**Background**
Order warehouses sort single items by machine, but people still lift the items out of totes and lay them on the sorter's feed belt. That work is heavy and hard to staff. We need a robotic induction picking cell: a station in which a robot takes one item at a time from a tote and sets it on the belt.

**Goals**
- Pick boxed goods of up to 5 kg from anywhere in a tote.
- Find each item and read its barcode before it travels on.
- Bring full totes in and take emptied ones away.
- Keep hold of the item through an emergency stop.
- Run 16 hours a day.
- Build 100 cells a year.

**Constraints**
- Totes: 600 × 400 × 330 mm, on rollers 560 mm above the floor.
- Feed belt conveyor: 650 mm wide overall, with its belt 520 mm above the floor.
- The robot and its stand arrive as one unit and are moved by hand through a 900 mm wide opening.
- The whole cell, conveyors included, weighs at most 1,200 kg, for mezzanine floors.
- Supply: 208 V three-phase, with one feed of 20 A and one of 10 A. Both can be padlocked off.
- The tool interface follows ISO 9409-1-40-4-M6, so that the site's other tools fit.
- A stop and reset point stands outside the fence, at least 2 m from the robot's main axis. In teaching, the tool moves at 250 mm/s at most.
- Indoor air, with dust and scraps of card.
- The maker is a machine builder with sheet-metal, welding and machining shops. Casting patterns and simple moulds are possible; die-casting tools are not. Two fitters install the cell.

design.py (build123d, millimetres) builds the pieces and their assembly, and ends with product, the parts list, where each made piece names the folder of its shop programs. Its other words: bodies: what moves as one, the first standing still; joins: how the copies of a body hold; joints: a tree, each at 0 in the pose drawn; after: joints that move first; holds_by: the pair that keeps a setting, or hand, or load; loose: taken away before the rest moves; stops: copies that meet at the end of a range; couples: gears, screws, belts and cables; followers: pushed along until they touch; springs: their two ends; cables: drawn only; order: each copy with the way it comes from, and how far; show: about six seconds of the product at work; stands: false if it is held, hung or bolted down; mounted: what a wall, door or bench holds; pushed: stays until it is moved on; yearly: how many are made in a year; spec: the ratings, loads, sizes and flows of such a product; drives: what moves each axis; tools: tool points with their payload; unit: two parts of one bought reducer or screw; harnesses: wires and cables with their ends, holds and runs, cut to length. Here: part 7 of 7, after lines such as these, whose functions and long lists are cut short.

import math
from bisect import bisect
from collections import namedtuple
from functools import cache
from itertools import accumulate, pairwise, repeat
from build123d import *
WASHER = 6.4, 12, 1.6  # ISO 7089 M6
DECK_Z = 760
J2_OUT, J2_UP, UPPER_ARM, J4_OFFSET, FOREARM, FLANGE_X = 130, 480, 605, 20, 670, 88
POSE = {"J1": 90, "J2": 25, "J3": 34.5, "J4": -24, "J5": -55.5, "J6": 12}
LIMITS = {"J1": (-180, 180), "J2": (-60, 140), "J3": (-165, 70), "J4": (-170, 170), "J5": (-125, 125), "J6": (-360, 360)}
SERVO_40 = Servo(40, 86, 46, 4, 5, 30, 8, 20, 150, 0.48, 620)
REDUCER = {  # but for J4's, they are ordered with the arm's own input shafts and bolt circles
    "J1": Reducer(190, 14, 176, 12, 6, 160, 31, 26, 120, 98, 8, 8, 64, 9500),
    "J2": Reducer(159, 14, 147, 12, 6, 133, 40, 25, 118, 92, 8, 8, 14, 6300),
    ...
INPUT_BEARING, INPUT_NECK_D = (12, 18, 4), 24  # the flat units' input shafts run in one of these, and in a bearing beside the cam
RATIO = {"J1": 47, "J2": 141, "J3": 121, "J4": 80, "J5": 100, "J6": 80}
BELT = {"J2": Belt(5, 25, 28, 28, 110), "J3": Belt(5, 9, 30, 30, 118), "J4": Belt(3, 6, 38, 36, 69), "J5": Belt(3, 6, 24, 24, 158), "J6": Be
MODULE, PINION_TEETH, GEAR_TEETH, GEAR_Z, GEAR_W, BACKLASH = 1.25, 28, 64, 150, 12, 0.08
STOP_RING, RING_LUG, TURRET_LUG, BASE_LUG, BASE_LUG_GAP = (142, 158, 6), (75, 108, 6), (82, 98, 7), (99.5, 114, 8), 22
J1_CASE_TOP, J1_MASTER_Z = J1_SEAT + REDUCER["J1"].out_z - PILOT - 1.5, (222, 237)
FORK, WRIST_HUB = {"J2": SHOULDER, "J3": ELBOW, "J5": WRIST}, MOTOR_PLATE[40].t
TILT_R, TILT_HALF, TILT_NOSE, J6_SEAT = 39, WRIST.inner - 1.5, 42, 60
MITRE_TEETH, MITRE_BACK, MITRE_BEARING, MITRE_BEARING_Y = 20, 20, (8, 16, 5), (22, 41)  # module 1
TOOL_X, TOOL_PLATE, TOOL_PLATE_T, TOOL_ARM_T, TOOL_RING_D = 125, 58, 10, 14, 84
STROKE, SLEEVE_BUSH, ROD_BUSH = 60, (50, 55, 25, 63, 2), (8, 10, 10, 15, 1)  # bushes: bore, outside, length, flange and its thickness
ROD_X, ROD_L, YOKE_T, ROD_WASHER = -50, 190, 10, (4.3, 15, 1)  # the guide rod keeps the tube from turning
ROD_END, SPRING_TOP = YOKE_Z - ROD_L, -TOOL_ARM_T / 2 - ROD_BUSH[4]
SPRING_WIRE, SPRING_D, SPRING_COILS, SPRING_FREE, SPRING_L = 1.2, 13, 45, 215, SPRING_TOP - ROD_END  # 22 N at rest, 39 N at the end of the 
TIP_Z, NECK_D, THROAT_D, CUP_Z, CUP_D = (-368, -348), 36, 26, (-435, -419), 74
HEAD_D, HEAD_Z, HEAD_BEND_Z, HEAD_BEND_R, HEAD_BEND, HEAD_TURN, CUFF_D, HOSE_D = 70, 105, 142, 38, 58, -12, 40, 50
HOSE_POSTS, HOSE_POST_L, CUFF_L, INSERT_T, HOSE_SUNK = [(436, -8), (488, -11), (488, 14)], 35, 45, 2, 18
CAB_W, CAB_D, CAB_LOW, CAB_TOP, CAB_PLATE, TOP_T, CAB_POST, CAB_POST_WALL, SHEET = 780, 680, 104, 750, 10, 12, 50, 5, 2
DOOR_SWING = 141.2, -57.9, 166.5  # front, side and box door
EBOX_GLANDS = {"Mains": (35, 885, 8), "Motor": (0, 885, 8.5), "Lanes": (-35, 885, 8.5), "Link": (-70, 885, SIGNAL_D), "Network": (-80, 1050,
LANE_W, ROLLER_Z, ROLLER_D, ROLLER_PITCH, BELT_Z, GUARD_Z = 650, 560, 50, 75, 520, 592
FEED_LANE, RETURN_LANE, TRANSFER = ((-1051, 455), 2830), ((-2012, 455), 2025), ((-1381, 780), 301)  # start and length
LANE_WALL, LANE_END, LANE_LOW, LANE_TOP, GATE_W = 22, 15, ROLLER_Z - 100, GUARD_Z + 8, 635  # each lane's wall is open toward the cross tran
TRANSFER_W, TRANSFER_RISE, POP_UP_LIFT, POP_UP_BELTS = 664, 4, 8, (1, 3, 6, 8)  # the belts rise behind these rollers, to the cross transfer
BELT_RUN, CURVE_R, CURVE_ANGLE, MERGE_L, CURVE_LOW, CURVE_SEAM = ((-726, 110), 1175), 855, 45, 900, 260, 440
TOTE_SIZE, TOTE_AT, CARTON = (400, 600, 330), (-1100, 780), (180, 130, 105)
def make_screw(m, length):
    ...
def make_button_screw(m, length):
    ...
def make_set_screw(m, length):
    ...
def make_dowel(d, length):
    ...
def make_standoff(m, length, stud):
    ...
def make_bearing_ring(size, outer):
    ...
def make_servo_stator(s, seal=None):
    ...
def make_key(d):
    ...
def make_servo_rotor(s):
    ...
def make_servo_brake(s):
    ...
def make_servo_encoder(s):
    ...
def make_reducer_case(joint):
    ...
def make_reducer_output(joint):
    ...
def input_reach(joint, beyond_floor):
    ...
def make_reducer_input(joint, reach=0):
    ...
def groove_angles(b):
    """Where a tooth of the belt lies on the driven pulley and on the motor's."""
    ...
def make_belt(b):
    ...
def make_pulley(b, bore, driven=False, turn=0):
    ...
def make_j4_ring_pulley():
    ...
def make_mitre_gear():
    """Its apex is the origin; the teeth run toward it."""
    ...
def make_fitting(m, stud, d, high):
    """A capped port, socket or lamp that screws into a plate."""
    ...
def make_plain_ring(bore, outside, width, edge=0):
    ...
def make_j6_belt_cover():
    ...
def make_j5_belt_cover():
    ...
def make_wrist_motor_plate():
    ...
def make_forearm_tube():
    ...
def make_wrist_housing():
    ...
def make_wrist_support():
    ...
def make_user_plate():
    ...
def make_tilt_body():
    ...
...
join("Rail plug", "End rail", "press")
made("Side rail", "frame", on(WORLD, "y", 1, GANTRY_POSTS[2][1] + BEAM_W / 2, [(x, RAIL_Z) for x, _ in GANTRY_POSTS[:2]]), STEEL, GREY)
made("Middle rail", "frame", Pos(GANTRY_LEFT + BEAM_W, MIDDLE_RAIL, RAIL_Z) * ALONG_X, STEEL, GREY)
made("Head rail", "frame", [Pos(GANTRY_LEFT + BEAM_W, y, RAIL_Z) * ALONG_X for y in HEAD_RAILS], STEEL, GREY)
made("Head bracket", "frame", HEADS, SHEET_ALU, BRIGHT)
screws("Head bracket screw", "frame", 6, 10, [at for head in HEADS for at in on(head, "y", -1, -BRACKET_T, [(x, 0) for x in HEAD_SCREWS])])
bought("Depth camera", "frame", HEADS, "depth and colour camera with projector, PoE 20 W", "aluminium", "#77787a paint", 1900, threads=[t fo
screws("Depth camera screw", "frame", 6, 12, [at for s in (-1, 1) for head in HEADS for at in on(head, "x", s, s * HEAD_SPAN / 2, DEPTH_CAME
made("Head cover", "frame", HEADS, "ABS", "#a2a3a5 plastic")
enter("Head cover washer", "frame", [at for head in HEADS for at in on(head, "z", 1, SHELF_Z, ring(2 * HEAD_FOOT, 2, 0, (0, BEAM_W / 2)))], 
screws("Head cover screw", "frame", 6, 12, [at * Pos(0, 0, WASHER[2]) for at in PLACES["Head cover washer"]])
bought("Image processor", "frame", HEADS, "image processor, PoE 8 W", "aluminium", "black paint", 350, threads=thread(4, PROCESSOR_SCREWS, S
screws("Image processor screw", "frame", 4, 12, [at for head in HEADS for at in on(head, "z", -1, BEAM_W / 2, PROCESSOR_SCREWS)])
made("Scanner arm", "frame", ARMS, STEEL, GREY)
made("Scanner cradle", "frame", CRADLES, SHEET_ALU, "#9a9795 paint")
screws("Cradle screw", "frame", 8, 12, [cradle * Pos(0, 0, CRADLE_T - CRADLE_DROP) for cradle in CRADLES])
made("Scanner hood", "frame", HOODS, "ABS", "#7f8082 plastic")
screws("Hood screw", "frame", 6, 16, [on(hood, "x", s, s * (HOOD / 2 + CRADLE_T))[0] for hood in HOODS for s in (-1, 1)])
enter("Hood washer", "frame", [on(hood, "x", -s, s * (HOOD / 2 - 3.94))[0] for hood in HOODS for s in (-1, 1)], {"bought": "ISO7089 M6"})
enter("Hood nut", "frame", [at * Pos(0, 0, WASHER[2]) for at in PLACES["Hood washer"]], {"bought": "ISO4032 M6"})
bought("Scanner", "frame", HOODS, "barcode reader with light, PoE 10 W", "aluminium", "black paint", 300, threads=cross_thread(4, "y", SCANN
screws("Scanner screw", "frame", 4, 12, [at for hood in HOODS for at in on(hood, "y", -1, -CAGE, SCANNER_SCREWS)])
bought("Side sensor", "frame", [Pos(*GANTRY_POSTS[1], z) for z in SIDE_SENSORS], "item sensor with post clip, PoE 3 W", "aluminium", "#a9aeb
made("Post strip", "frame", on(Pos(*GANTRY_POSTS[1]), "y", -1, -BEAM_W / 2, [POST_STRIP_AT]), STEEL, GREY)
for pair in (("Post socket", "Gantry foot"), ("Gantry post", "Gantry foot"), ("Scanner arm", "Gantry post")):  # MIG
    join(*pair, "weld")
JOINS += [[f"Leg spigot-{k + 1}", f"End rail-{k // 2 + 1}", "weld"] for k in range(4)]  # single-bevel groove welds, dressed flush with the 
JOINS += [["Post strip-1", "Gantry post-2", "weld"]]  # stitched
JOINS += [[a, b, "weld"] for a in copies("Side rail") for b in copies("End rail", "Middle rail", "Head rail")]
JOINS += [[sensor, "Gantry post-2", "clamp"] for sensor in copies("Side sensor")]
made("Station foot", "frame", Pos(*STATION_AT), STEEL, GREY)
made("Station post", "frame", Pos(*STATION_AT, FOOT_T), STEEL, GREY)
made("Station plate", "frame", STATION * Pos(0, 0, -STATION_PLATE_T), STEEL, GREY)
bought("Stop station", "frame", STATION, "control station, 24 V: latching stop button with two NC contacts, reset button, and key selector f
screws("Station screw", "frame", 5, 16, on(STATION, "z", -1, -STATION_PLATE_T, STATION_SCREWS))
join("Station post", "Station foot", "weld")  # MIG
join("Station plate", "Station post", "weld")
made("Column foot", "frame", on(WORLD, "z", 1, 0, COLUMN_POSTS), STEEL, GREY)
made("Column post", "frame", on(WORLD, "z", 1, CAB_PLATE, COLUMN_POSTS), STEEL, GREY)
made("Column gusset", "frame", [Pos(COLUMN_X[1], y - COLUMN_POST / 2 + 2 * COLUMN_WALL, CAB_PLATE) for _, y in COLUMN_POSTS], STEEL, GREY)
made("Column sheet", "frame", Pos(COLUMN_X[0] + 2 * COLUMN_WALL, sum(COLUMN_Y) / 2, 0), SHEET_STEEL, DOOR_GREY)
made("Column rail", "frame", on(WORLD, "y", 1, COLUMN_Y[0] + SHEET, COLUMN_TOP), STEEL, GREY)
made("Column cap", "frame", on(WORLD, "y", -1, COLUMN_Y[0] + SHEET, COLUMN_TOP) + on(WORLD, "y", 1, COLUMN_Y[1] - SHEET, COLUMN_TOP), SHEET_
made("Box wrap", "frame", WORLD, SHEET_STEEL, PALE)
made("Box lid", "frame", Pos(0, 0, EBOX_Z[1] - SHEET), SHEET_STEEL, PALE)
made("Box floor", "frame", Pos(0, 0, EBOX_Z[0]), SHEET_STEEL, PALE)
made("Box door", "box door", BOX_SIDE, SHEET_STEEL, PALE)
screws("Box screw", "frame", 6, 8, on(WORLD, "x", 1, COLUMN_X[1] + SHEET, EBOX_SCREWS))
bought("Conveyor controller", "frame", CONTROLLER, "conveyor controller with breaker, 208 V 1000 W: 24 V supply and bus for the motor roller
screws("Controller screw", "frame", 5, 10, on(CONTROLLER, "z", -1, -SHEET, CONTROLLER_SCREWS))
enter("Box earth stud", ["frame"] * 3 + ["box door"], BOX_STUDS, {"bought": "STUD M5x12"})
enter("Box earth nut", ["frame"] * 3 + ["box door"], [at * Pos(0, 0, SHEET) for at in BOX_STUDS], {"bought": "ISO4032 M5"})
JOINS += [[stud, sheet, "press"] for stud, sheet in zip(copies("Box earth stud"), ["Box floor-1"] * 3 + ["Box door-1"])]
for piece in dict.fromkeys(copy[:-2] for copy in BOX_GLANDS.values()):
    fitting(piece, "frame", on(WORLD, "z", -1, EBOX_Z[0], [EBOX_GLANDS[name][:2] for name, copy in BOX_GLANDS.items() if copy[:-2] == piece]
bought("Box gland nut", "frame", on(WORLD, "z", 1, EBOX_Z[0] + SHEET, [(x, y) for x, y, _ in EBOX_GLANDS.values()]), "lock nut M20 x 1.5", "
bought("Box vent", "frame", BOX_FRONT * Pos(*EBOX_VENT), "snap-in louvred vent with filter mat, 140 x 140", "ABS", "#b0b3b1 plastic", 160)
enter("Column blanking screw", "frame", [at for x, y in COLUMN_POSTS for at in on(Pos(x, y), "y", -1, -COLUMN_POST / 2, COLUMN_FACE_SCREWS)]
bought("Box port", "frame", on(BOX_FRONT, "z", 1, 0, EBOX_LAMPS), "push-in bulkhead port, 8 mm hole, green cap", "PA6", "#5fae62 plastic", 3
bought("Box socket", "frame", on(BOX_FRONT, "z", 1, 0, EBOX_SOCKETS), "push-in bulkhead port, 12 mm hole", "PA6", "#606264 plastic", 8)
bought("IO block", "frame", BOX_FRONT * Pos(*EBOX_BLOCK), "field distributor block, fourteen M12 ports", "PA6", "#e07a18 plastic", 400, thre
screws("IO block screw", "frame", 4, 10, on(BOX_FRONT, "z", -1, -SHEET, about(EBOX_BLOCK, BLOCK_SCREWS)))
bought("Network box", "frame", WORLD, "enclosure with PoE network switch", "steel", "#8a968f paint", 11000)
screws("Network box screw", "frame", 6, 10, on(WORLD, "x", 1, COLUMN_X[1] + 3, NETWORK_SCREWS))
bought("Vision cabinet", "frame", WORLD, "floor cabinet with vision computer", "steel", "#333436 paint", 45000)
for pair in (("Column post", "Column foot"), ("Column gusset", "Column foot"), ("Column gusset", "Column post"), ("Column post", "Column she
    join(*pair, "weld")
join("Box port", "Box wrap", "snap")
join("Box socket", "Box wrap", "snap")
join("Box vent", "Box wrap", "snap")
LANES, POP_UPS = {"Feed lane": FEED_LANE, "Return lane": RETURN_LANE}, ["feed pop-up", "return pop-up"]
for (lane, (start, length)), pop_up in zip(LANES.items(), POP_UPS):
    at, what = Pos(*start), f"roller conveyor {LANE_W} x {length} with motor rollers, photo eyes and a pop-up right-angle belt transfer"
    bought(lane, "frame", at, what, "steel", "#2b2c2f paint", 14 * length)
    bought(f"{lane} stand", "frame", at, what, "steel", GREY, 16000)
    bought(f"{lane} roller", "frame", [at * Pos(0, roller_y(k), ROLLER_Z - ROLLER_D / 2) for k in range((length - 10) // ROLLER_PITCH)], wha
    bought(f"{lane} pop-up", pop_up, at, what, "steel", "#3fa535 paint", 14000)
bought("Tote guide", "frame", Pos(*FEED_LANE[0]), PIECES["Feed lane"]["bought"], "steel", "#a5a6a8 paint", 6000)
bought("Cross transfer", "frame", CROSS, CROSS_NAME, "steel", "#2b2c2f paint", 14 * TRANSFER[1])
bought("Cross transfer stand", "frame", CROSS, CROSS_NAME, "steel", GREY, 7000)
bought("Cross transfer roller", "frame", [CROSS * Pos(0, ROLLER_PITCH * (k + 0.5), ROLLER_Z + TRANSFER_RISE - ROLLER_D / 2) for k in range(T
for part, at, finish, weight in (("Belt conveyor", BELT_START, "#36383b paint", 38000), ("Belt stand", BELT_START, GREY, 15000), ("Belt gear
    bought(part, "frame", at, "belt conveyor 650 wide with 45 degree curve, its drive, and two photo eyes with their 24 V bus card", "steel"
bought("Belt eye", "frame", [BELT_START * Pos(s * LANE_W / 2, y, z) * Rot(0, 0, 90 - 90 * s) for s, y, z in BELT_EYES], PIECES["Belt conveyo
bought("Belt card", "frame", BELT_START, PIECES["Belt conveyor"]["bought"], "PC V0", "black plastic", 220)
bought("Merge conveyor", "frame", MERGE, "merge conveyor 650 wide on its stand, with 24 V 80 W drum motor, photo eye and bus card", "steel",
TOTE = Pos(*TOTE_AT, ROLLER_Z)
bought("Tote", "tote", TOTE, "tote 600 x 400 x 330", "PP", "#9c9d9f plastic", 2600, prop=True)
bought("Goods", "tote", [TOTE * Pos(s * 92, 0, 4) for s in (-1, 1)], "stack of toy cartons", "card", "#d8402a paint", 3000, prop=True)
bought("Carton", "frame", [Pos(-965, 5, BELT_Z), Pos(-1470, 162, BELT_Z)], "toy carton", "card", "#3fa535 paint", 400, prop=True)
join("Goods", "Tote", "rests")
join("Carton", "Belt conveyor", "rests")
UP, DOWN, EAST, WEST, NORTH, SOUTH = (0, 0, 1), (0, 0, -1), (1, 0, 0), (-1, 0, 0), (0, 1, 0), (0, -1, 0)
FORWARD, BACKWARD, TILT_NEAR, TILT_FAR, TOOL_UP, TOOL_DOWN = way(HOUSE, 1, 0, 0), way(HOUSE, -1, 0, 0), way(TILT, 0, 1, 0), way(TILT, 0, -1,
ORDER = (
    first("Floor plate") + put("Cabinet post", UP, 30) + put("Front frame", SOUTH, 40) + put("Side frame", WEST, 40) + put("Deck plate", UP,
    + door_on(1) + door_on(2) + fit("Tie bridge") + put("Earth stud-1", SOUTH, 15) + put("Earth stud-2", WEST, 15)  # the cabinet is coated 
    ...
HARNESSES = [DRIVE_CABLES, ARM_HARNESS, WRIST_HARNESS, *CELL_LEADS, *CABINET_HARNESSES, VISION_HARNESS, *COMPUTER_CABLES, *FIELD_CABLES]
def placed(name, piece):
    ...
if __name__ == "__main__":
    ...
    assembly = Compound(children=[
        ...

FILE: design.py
        PLACES["J4 ring pulley"][0] * make_j4_ring_pulley(),  # J4 ring pulley-1
        *placed("J4 ring pulley screw", make_screw(3, 12)),  # J4 ring pulley screw
        PLACES["Forearm tube"][0] * make_forearm_tube(),  # Forearm tube-1
        PLACES["J4 stop dog"][0] * make_dowel(8, 24),  # J4 stop dog-1
        PLACES["Wrist housing"][0] * make_wrist_housing(),  # Wrist housing-1
        *placed("Collar screw", make_screw(5, 20)),  # Collar screw
        PLACES["Wrist support"][0] * make_wrist_support(),  # Wrist support-1
        *placed("Wrist support screw", make_screw(4, 16)),  # Wrist support screw
        *placed("Wrist dowel", make_dowel(4, 10)),  # Wrist dowel
        PLACES["J5 bearing inner ring"][0] * make_bearing_ring(FORK["J5"].bearing, outer=False),  # J5 bearing inner ring-1
        PLACES["J5 bearing outer ring"][0] * make_bearing_ring(FORK["J5"].bearing, outer=True),  # J5 bearing outer ring-1
        PLACES["J6 belt cover"][0] * make_j6_belt_cover(),  # J6 belt cover-1
        *placed("J6 belt cover screw", make_screw(3, 10)),  # J6 belt cover screw
        PLACES["J5 belt cover"][0] * make_j5_belt_cover(),  # J5 belt cover-1
        *placed("J5 belt cover screw", make_screw(3, 10)),  # J5 belt cover screw
        PLACES["Wrist tie post"][0] * make_standoff(4, 50, 6),  # Wrist tie post-1
        PLACES["User plate"][0] * make_user_plate(),  # User plate-1
        *placed("User plate screw", make_screw(3, 12)),  # User plate screw
        *placed("Wrist air port", make_fitting(5, 5, 11, 14)),  # Wrist air port
        PLACES["Wrist signal port"][0] * make_fitting(10, 5, 14, 34),  # Wrist signal port-1
        PLACES["J5 reducer case"][0] * make_reducer_case("J5"),  # J5 reducer case-1
        PLACES["J5 reducer output"][0] * make_reducer_output("J5"),  # J5 reducer output-1
        PLACES["J5 reducer input"][0] * make_reducer_input("J5", input_reach("J5", 20)),  # J5 reducer input-1
        *placed("J5 case screw", make_screw(3, 12)),  # J5 case screw
        *placed("J5 output screw", make_screw(5, 12)),  # J5 output screw
        PLACES["J5 motor"][0] * make_servo_stator(SERVO_40),  # J5 motor-1
        PLACES["J5 rotor"][0] * make_servo_rotor(SERVO_40),  # J5 rotor-1
        PLACES["J5 brake"][0] * make_servo_brake(SERVO_40),  # J5 brake-1
        PLACES["J5 encoder"][0] * make_servo_encoder(SERVO_40),  # J5 encoder-1
        *placed("J5 motor screw", make_screw(4, 10)),  # J5 motor screw
        *placed("J5 plate screw", make_screw(3, 8)),  # J5 plate screw
        PLACES["J5 belt"][0] * make_belt(BELT["J5"]),  # J5 belt-1
        PLACES["J5 motor pulley"][0] * make_pulley(BELT["J5"], SERVO_40.shaft),  # J5 motor pulley-1
        PLACES["J5 motor pulley set screw"][0] * make_set_screw(4, 5),  # J5 motor pulley set screw-1
        PLACES["J5 driven pulley"][0] * make_pulley(BELT["J5"], REDUCER["J5"].shaft, driven=True),  # J5 driven pulley-1
        PLACES["J5 driven pulley set screw"][0] * make_set_screw(4, 5),  # J5 driven pulley set screw-1
        PLACES["J6 motor"][0] * make_servo_stator(SERVO_40),  # J6 motor-1
        PLACES["J6 rotor"][0] * make_servo_rotor(SERVO_40),  # J6 rotor-1
        PLACES["J6 brake"][0] * make_servo_brake(SERVO_40),  # J6 brake-1
        PLACES["J6 encoder"][0] * make_servo_encoder(SERVO_40),  # J6 encoder-1
        *placed("J6 motor screw", make_screw(4, 10)),  # J6 motor screw
        *placed("J6 plate screw", make_screw(3, 8)),  # J6 plate screw
        PLACES["J6 belt"][0] * make_belt(BELT["J6"]),  # J6 belt-1
        PLACES["J6 motor pulley"][0] * make_pulley(BELT["J6"], SERVO_40.shaft),  # J6 motor pulley-1
        PLACES["J6 motor pulley set screw"][0] * make_set_screw(4, 5),  # J6 motor pulley set screw-1
        PLACES["J6 driven pulley"][0] * make_pulley(BELT["J6"], MITRE_BEARING[0], driven=True, turn=groove_angles(BELT["J6"])[0] - MITRE_TURN),  # J6 driven pulley-1
        PLACES["J6 driven pulley set screw"][0] * make_set_screw(4, 5),  # J6 driven pulley set screw-1
        *placed("Wrist motor plate", make_wrist_motor_plate()),  # Wrist motor plate
        PLACES["Tilt body"][0] * make_tilt_body(),  # Tilt body-1
        PLACES["Mitre shaft"][0] * make_mitre_shaft(),  # Mitre shaft-1
        *placed("Mitre bearing inner ring", make_bearing_ring(MITRE_BEARING, outer=False)),  # Mitre bearing inner ring
        *placed("Mitre bearing outer ring", make_bearing_ring(MITRE_BEARING, outer=True)),  # Mitre bearing outer ring
        PLACES["Mitre spacer"][0] * make_plain_ring(MITRE_BEARING[0] + 0.1, 10, 2),  # Mitre spacer-1
        *placed("Mitre key", make_key(MITRE_BEARING[0])),  # Mitre key
        PLACES["Driving mitre gear"][0] * make_mitre_gear(),  # Driving mitre gear-1
        PLACES["Driving gear set screw"][0] * make_set_screw(4, 3),  # Driving gear set screw-1
        PLACES["Driven mitre gear"][0] * make_mitre_gear(),  # Driven mitre gear-1
        PLACES["Driven gear set screw"][0] * make_set_screw(4, 3),  # Driven gear set screw-1
        PLACES["J6 reducer case"][0] * make_reducer_case("J6"),  # J6 reducer case-1
        PLACES["J6 reducer output"][0] * make_reducer_output("J6"),  # J6 reducer output-1
        PLACES["J6 reducer input"][0] * make_reducer_input("J6", 8 - J6_SEAT),  # J6 reducer input-1
        *placed("J6 case screw", make_screw(3, 12)),  # J6 case screw
        *placed("J6 output screw", make_screw(4, 16)),  # J6 output screw
        PLACES["J5 input bearing inner ring"][0] * make_bearing_ring(INPUT_BEARING, outer=False),  # J5 input bearing inner ring-1
        PLACES["J5 input bearing outer ring"][0] * make_bearing_ring(INPUT_BEARING, outer=True),  # J5 input bearing outer ring-1
        PLACES["J6 input bearing inner ring"][0] * make_bearing_ring(INPUT_BEARING, outer=False),  # J6 input bearing inner ring-1
        PLACES["J6 input bearing outer ring"][0] * make_bearing_ring(INPUT_BEARING, outer=True),  # J6 input bearing outer ring-1
        PLACES["Tool flange"][0] * make_tool_flange(),  # Tool flange-1
        PLACES["Flange pin"][0] * make_dowel(6, 16),  # Flange pin-1
        PLACES["Flange dowel"][0] * make_dowel(4, 12),  # Flange dowel-1
        PLACES["Tool bracket"][0] * make_tool_bracket(),  # Tool bracket-1
        *placed("Tool screw", make_screw(6, 20)),  # Tool screw
        PLACES["Guide sleeve"][0] * make_guide_sleeve(),  # Guide sleeve-1
        *placed("Sleeve screw", make_screw(4, 16)),  # Sleeve screw
        *placed("Sleeve bush", make_flanged_bush(SLEEVE_BUSH, 0.2)),  # Sleeve bush
        PLACES["Rod bush"][0] * make_flanged_bush(ROD_BUSH, 0.1),  # Rod bush-1
        PLACES["Suction tube"][0] * make_suction_tube(),  # Suction tube-1
        PLACES["Yoke"][0] * make_yoke(),  # Yoke-1
        PLACES["Guide rod"][0] * make_guide_rod(),  # Guide rod-1
        PLACES["Yoke screw"][0] * make_screw(4, 20),  # Yoke screw-1
        PLACES["Stroke spacer"][0] * make_plain_ring(ROD_BUSH[0] + 0.2, 10, SPRING_L - STROKE),  # Stroke spacer-1
        PLACES["Stroke spring"][0] * make_stroke_spring(),  # Stroke spring-1
        PLACES["Spring washer"][0] * make_plain_ring(*ROD_WASHER),  # Spring washer-1
        PLACES["Rod screw"][0] * make_screw(4, 10),  # Rod screw-1
        PLACES["Tip collar"][0] * make_tip_collar(),  # Tip collar-1
        PLACES["Bellows insert"][0] * make_bellows_insert(),  # Bellows insert-1
        PLACES["Bellows"][0] * make_bellows(),  # Bellows-1
        PLACES["Bellows clamp"][0] * make_bellows_clamp(),  # Bellows clamp-1
        PLACES["Cup"][0] * make_cup(),  # Cup-1
        PLACES["Tool head"][0] * make_tool_head(),  # Tool head-1
        *placed("Hose cuff", make_hose_cuff()),  # Hose cuff
        *placed("Gantry foot", make_gantry_foot()),  # Gantry foot
        *placed("Post socket", make_post_socket()),  # Post socket
        *placed("Gantry post", make_gantry_post()),  # Gantry post
        *placed("Leg spigot", make_leg_spigot()),  # Leg spigot
        *placed("Leg screw", make_screw(8, 12)),  # Leg screw
        *placed("Levelling screw", make_set_screw(10, 20)),  # Levelling screw
        *placed("End rail", make_end_rail()),  # End rail
        *placed("Rail plug", make_rail_plug()),  # Rail plug
        *placed("Side rail", make_side_rail()),  # Side rail
        PLACES["Middle rail"][0] * make_middle_rail(),  # Middle rail-1
        *placed("Head rail", make_head_rail()),  # Head rail
        *placed("Head bracket", make_head_bracket()),  # Head bracket
        *placed("Head bracket screw", make_screw(6, 10)),  # Head bracket screw
        *placed("Depth camera", make_depth_camera()),  # Depth camera
        *placed("Depth camera screw", make_screw(6, 12)),  # Depth camera screw
        *placed("Head cover", make_head_cover()),  # Head cover
        *placed("Head cover washer", make_plain_ring(*WASHER)),  # Head cover washer
        *placed("Head cover screw", make_screw(6, 12)),  # Head cover screw
        *placed("Image processor", make_image_processor()),  # Image processor
        *placed("Image processor screw", make_screw(4, 12)),  # Image processor screw
        *placed("Scanner arm", make_scanner_arm()),  # Scanner arm
        *placed("Scanner cradle", make_scanner_cradle()),  # Scanner cradle
        *placed("Cradle screw", make_screw(8, 12)),  # Cradle screw
        *placed("Scanner hood", make_scanner_hood()),  # Scanner hood
        *placed("Hood screw", make_screw(6, 16)),  # Hood screw
        *placed("Hood washer", make_plain_ring(*WASHER)),  # Hood washer
        *placed("Hood nut", make_nut(6, 10, 5.2)),  # Hood nut
        *placed("Scanner", make_scanner()),  # Scanner
        *placed("Scanner screw", make_screw(4, 12)),  # Scanner screw
        *placed("Side sensor", make_side_sensor()),  # Side sensor
        PLACES["Post strip"][0] * make_post_strip(),  # Post strip-1
        PLACES["Station foot"][0] * make_station_foot(),  # Station foot-1
        PLACES["Station post"][0] * make_station_post(),  # Station post-1
        PLACES["Station plate"][0] * make_station_plate(),  # Station plate-1
        PLACES["Stop station"][0] * make_stop_station(),  # Stop station-1
        *placed("Station screw", make_screw(5, 16)),  # Station screw
        *placed("Column foot", make_column_foot()),  # Column foot
        *placed("Column post", make_column_post()),  # Column post
        *placed("Column gusset", make_column_gusset()),  # Column gusset
        PLACES["Column sheet"][0] * make_column_sheet(),  # Column sheet-1
        PLACES["Column rail"][0] * make_column_rail(),  # Column rail-1
        *placed("Column cap", make_column_cap()),  # Column cap
        PLACES["Box wrap"][0] * make_box_wrap(),  # Box wrap-1
        PLACES["Box lid"][0] * make_box_lid(),  # Box lid-1
        PLACES["Box floor"][0] * make_box_floor(),  # Box floor-1
        PLACES["Box door"][0] * make_box_door(),  # Box door-1
        *placed("Box screw", make_screw(6, 8)),  # Box screw
        PLACES["Conveyor controller"][0] * make_conveyor_controller(),  # Conveyor controller-1
        *placed("Controller screw", make_screw(5, 10)),  # Controller screw
        *placed("Box earth stud", make_dowel(5, 12)),  # Box earth stud
        *placed("Box earth nut", make_nut(5, 8, 4.7)),  # Box earth nut
        *placed("Box mains gland", make_gland(EBOX_GLANDS["Mains"][2])),  # Box mains gland
        PLACES["Box motor gland"][0] * make_gland(EBOX_GLANDS["Motor"][2]),  # Box motor gland-1
        PLACES["Box lanes gland"][0] * make_gland(EBOX_GLANDS["Lanes"][2]),  # Box lanes gland-1
        PLACES["Box link gland"][0] * make_gland(EBOX_GLANDS["Link"][2]),  # Box link gland-1
        PLACES["Box network gland"][0] * make_gland(EBOX_GLANDS["Network"][2]),  # Box network gland-1
        *placed("Box gland nut", make_nut(20, 24, 5)),  # Box gland nut
        PLACES["Box vent"][0] * make_box_vent(),  # Box vent-1
        *placed("Column blanking screw", make_button_screw(5, 8)),  # Column blanking screw
        *placed("Box port", make_push_in_lamp(8, 15, 10)),  # Box port
        *placed("Box socket", make_push_in_lamp(12, 22, 14)),  # Box socket
        PLACES["IO block"][0] * make_io_block(),  # IO block-1
        *placed("IO block screw", make_screw(4, 10)),  # IO block screw
        PLACES["Network box"][0] * make_network_box(),  # Network box-1
        *placed("Network box screw", make_screw(6, 10)),  # Network box screw
        PLACES["Vision cabinet"][0] * make_vision_cabinet(),  # Vision cabinet-1
        PLACES["Feed lane"][0] * make_roller_bed("Feed lane", FEED_LANE[1], gate=-1),  # Feed lane-1
        PLACES["Feed lane stand"][0] * make_conveyor_stand((170, 1200, FEED_LANE[1] - 130), LANE_LOW),  # Feed lane stand-1
        *placed("Feed lane roller", make_roller(LANE_W)),  # Feed lane roller
        PLACES["Feed lane pop-up"][0] * make_pop_up(),  # Feed lane pop-up-1
        PLACES["Tote guide"][0] * make_tote_guide(),  # Tote guide-1
        PLACES["Return lane"][0] * make_roller_bed("Return lane", RETURN_LANE[1], gate=1),  # Return lane-1
        PLACES["Return lane stand"][0] * make_conveyor_stand((170, RETURN_LANE[1] - 130), LANE_LOW),  # Return lane stand-1
        *placed("Return lane roller", make_roller(LANE_W)),  # Return lane roller
        PLACES["Return lane pop-up"][0] * make_pop_up(),  # Return lane pop-up-1
        PLACES["Cross transfer"][0] * make_cross_transfer(),  # Cross transfer-1
        PLACES["Cross transfer stand"][0] * make_conveyor_stand((TRANSFER[1] / 2,), LANE_LOW),  # Cross transfer stand-1
        *placed("Cross transfer roller", make_roller(TRANSFER_W)),  # Cross transfer roller
        PLACES["Belt conveyor"][0] * make_belt_bed(),  # Belt conveyor-1
        PLACES["Belt stand"][0] * make_conveyor_stand((170, BELT_RUN[1] - 130), BELT_LOW),  # Belt stand-1
        PLACES["Belt gearmotor"][0] * make_belt_gearmotor(),  # Belt gearmotor-1
        PLACES["Belt curve"][0] * make_belt_curve(),  # Belt curve-1
        *placed("Belt eye", make_belt_eye()),  # Belt eye
        PLACES["Belt card"][0] * make_belt_card(),  # Belt card-1
        PLACES["Merge conveyor"][0] * make_merge_conveyor(),  # Merge conveyor-1
        PLACES["Tote"][0] * make_tote(),  # Tote-1
        *placed("Goods", make_block((CARTON[0], 530, 250))),  # Goods
        *placed("Carton", make_block(CARTON)),  # Carton
    ])

AXES = {"J1": ("frame", "turret", TURRET, (0, 0, 1)), "J2": ("turret", "upper arm", UPPER, (0, 1, 0)), "J3": ("upper arm", "elbow", HOUSE, (0, 1, 0)),
        "J4": ("elbow", "forearm", FORE * Pos(J4_SEAT, 0, 0), (1, 0, 0)), "J5": ("forearm", "tilt", TILT, (0, 1, 0)), "J6": ("tilt", "tool", TILT * Pos(J6_SEAT, 0, 0), (1, 0, 0))}
SHAFTS = [("J1 input", "frame", "J1 reducer input"), ("J2 input", "turret", "J2 reducer input"), ("J3 input", "upper arm", "J3 reducer input"), ("J4 input", "elbow", "J4 reducer input"),
          ("J5 input", "forearm", "J5 reducer input"), ("J6 input", "tilt", "J6 reducer input"), ("mitre shaft", "tilt", "Mitre shaft")] + [(f"{j} rotor", BODY[f"{j} motor-1"], f"{j} rotor") for j in AXES]
INPUT_TURNS = {"J1": 1, "J2": -1, "J3": -1, "J4": -1, "J5": -1, "J6": -1}
RATINGS = {"J1": (265, 660, 230), "J2": (355, 900, 180), "J3": (120, 300, 240), "J4": (28, 74, 441), "J5": (28, 57, 390), "J6": (24, 51, 485)}  # N m rated and peak, degrees a second
HOSE_END, RING_SWING = TOOL_HEAD * HEAD_MOUTH, BASE_LUG_GAP - RING_LUG[2]
DOOR_STOPS = [["Screen housing-1", "Cabinet post-4"], ["Side door-1", "Belt conveyor-1"], ["Box door-1", "Network box-1"]]


def reach(x, y, z, seconds, stroke=0, **wrist):
    """The move that brings the cup, upright, to a point, with the tube pushed back by stroke."""
    out, up, fore = math.hypot(x, y) - J2_OUT - FLANGE_X - TOOL_X, z - stroke - CUP_Z[0] - DECK_Z - J2_UP, math.hypot(FOREARM, J4_OFFSET)
    span = math.hypot(out, up)
    j2 = math.atan2(out, up) - math.acos((UPPER_ARM ** 2 + span ** 2 - fore ** 2) / (2 * UPPER_ARM * span))
    dip = math.atan2(UPPER_ARM * math.cos(j2) - up, out - UPPER_ARM * math.sin(j2)) + math.atan2(J4_OFFSET, FOREARM)
    angles = {"J1": 90 - math.degrees(math.atan2(y, -x)), "J2": math.degrees(j2), "J3": math.degrees(dip - j2), "J4": 0, "J5": -math.degrees(dip), "J6": 0, **wrist}
    return {"move": {j: round(a - POSE[j], 1) for j, a in angles.items()} | {"stroke": stroke}, "seconds": seconds}


PICK, DROP = (-1160, 850), (-1230, 110)
SHOW = [reach(-950, -30, 1080, 0.5), reach(*PICK, 1080, 0.7), reach(*PICK, 818, 0.5), reach(*PICK, 818, 0.2, stroke=35), reach(*PICK, 818, 0.2), reach(*PICK, 1080, 0.6),  # out of the tote
        reach(*DROP, 1080, 1.1, J4=35, J6=-25), reach(*DROP, BELT_Z + CARTON[2], 0.9), reach(*DROP, 1080, 0.5),  # past the scanners, onto the belt
        reach(-590, 0, 1200, 0.7), {"move": dict.fromkeys(POSE, 0), "seconds": 0.7}]  # back, out of the cameras' sight

product = {
    "name": "Robotic induction picking cell",
    "yearly": 100,
    "pieces": PIECES,
    "bodies": {body: [copy for copy in BODY if BODY[copy] == body] for body in dict.fromkeys(BODY.values())},
    "joins": JOINS,
    "joints": [{"name": j, "type": "hinge", "on": a, "moves": b, "at": point(at, 0, 0, 0), "axis": way(at, *axis), "range": [v - POSE[j] for v in LIMITS[j]]} for j, (a, b, at, axis) in AXES.items()]
    + [{"name": shaft, "type": "hinge", "on": body, "moves": shaft, "at": point(PLACES[piece][0], 0, 0, 0), "axis": way(PLACES[piece][0], 0, 0, 1)} for shaft, body, piece in SHAFTS]
    + [{"name": "stroke", "type": "slide", "on": "tool", "moves": "suction", "at": point(SUCTION, 0, 0, 0), "axis": TOOL_UP, "range": [0, STROKE]}]
    + [{"name": "stop ring", "type": "hinge", "on": "frame", "moves": "stop ring", "at": point(BASE, 0, 0, J1_CASE_TOP), "axis": UP, "range": [-RING_SWING, RING_SWING]}]
    + [{"name": pop_up, "type": "slide", "on": "frame", "moves": pop_up, "at": point(PLACES[lane][0], 0, GATE_W / 2, CARRIAGE_Z[0]), "axis": UP, "range": [0, POP_UP_LIFT], "holds_by": [f"{lane} pop-up-1", f"{lane}-1"]} for lane, pop_up in zip(LANES, POP_UPS)]
    + [{"name": "tote", "type": "slide", "on": "frame", "moves": "tote", "at": point(TOTE, 0, 0, 0), "axis": NORTH, "range": [0, FEED_LANE[1]], "loose": True}]
    + [{"name": door, "type": "hinge", "on": "frame", "moves": door, "at": point(at, 0, 0, 0), "axis": UP if swing > 0 else DOWN, "range": [0, abs(swing)], "after": {f"{door} lock": 90}, "holds_by": "hand"}
       for door, at, swing in zip(DOORS, HINGES, DOOR_SWING)]
    + [{"name": f"{door} lock", "type": "hinge", "on": door, "moves": f"{door} lock", "at": point(at, 0, 0, 0), "axis": way(at, *UP), "range": [0, 90], "holds_by": [f"Lock plug-{k}", f"Lock barrel-{k}"]}
       for k, (door, at) in enumerate(zip(DOORS, LOCKS), 1)],

    "stops": [{"joint": door, "at": angle, "between": pieces} for door, jamb, swing, stop in zip(DOORS, JAMBS, DOOR_SWING, DOOR_STOPS) for angle, pieces in ((0, [f"{door.capitalize()}-1", jamb]), (abs(swing), stop))]
    + [{"joint": "stop ring", "at": angle, "between": ["J1 stop ring-1", "Base-1"]} for angle in (-RING_SWING, RING_SWING)]
    + [{"joint": pop_up, "at": lift, "between": [f"{lane} pop-up-1", f"{lane}-1"]} for lane, pop_up in zip(LANES, POP_UPS) for lift in (0, POP_UP_LIFT)]
    + [{"joint": "stroke", "at": 0, "between": ["Yoke-1", "Sleeve bush-1"]}, {"joint": "stroke", "at": STROKE, "between": ["Stroke spacer-1", "Rod bush-1"]}],
    "springs": [{"copy": "Stroke spring-1", "from": ["tool", point(ROD, 0, 0, SPRING_TOP)], "to": ["suction", point(ROD, 0, 0, ROD_END)]}],
    "followers": [{"joint": "stop ring", "between": ["J1 stop ring-1", "Turret-1"], "pushed": True}],
    # The J6 belt passes J5, so the J6 rotor must also turn one for one with J5; the couples leave that out
    "couples": [{"follows": f"{j} input", "drive": j, "ratio": INPUT_TURNS[j] * RATIO[j], "between": [f"{j} reducer input-1", f"{j} reducer {'case' if j in FORK else 'output'}-1"], "unit": True} for j in AXES] + [
        {"follows": "J1 rotor", "drive": "J1 input", "ratio": -GEAR_TEETH / PINION_TEETH, "between": ["Pinion-1", "Centre gear-1"]},
        {"follows": "mitre shaft", "drive": "J6 input", "ratio": -1, "between": ["Driving mitre gear-1", "Driven mitre gear-1"]},
        {"follows": "J4 rotor", "drive": "J4 input", "between": ["J4 motor pulley-1", "J4 ring pulley-1"], "belt": "J4 belt-1"},
        *({"follows": f"{j} rotor", "drive": BODY[f"{j} driven pulley-1"], "between": [f"{j} motor pulley-1", f"{j} driven pulley-1"], "belt": f"{j} belt-1"} for j in ("J2", "J3", "J5", "J6"))],
    "drives": [{"joint": j, "by": [f"{j} motor-1", f"{j} rotor-1"], "rated": rated, "peak": peak, "speed": speed, "brake": True, **({"with": "J5"} if j == "J6" else {})} for j, (rated, peak, speed) in RATINGS.items()],
    # The speeds are the unloaded arm's. The controller holds the cup's acceleration to what grip and wrist bear: 0.1 g with 5 kg on the cup's 123 N, 0.4 g up to 3.4 kg
    # It leans the tube 5 degrees outward for the tote's far floor corner, and up to 4 degrees the other way at the wall next to the arm
    "tools": [{"on": "Cup-1", "at": point(SUCTION, 0, 0, CUP_Z[0]), "payload_kg": 5}],
    # Rails: 208 V three-phase, 20 A, through the isolator and the main breaker. It feeds the drive unit through the safety contactor (10 A breaker), and the blower
    # through its own starter (7.5 A), which the drive unit switches: a stop leaves the blower running, so the cup keeps its load, and after a power cut it waits for a start.
    # 24 V, 7.5 A, with its 0 V earthed, from the power supply: drive logic, six brakes (0.4 A each), valve, vacuum sensor, fans, touch panel, safety relay, coils and encoder board.
    # 5 V, 0.5 A, from the encoder board: six encoders on one screened RS-485 bus; 3.6 V from its two cells keeps their turn counts. 48 V PoE from the network box.
    # Each motor and its brake have one output of the drive unit, through the Drive cables and the Arm and Wrist harnesses. The Control harness reaches valve, vacuum sensor, starter, fans and the door's stop button.
    # That button, the stop station, the pendant's stop button and the site's gate switch each give the safety relay two channels. It drops both safe-stop inputs of the drive unit, 1.2 s later the contactor and, at once, by the Link cable,
    # the conveyors; it closes again only on the station's reset button, which belongs outside the fence, with the contactor's mirror contact shut. The site's fence is left out
    # With the station's key at teaching, the pendant's enabling switch takes the gate switch's place for the arm alone, and the SLOW lines hold the tool to 250 mm/s.
    # The brake release frees one chosen brake while its button is held, from its own battery if the mains is off. The Service harness reaches it and the pendant socket.
    # The column's box has its own 208 V supply, with PE on a stud of the box and a lockable isolator ahead of the conveyor controller and the computer. The controller drives belt, lanes and merge conveyor,
    # The Vision harness reaches cameras, scanners and sensors; the Pick data cable brings the computer's pick points to the drive unit.
    "harnesses": HARNESSES,
    # The suction hose, from cuff to cuff: a wire-helix stretch hose, 2.6 m long here and 2.9 m over the tote.
    # It slides in its ring, and while it is on, the controller keeps J1, J4 and J6 within 90 degrees of this pose
    "cables": [{"d": HOSE_D, "finish": "black rubber", "through": [
        ["frame", point(CUFFS[0], 0, 0, CUFF_L), [1, 0, 0]], ["frame", [555, -250, 530], [0, 0, 1]], ["frame", [478, -255, 720], [-0.52, 0, 0.85]], ["turret", [105, -230, 1356], [-0.48, 0.1, 0.87]], ["upper arm", [-68, -172, 1682], [-0.52, 0.12, 0.84]],
        ["upper arm", point(HOSE_GUIDE, 0, 0, -145), way(HOSE_GUIDE, 0, 0, 1)], ["upper arm", point(HOSE_GUIDE, 0, 0, 20), way(HOSE_GUIDE, 0, 0, 1)], ["elbow", [-645, -135, 1678], [-0.58, 0.14, -0.8]],
        ["forearm", [-745, -105, 1520], [-0.55, 0.14, -0.82]], ["suction", point(CUFFS[1], 0, 0, CUFF_L), way(HOSE_END, 0, 0, -1)]]}],
    "order": ORDER,
    "show": SHOW,
    "stands": False,
    # The cabinet is rolled sideways over its four low anchors and levelled on the casters' feet; then the spacers are slid in, shimmed and bolted through.
    # The anchors of gantry, column, stop station and conveyors are set on site through their feet
    "mounted": copies("Floor anchor", "Gantry foot", "Column foot", "Station foot", "Vision cabinet", "Feed lane stand", "Return lane stand", "Cross transfer stand", "Belt stand", "Merge conveyor"),
    "spec": {"grams": 1040000,
             "volts": 208, "watts": 5200, "mates": [["Tool flange-1", "PCD 40"]],
             "flows": [{"of": "air", "bar": 0.32, "in": point(SUCTION, 0, 0, CUP_Z[1] - 2), "out": point(HOSE_END, 0, 0, 40), "bore": THROAT_D - 1},
                       {"of": "air", "bar": 0.32, "in": point(STUB, 0, 0, 40), "out": [*EXHAUST_AT, CAB_LOW + 4], "bore": THROAT_D - 1}]},
}
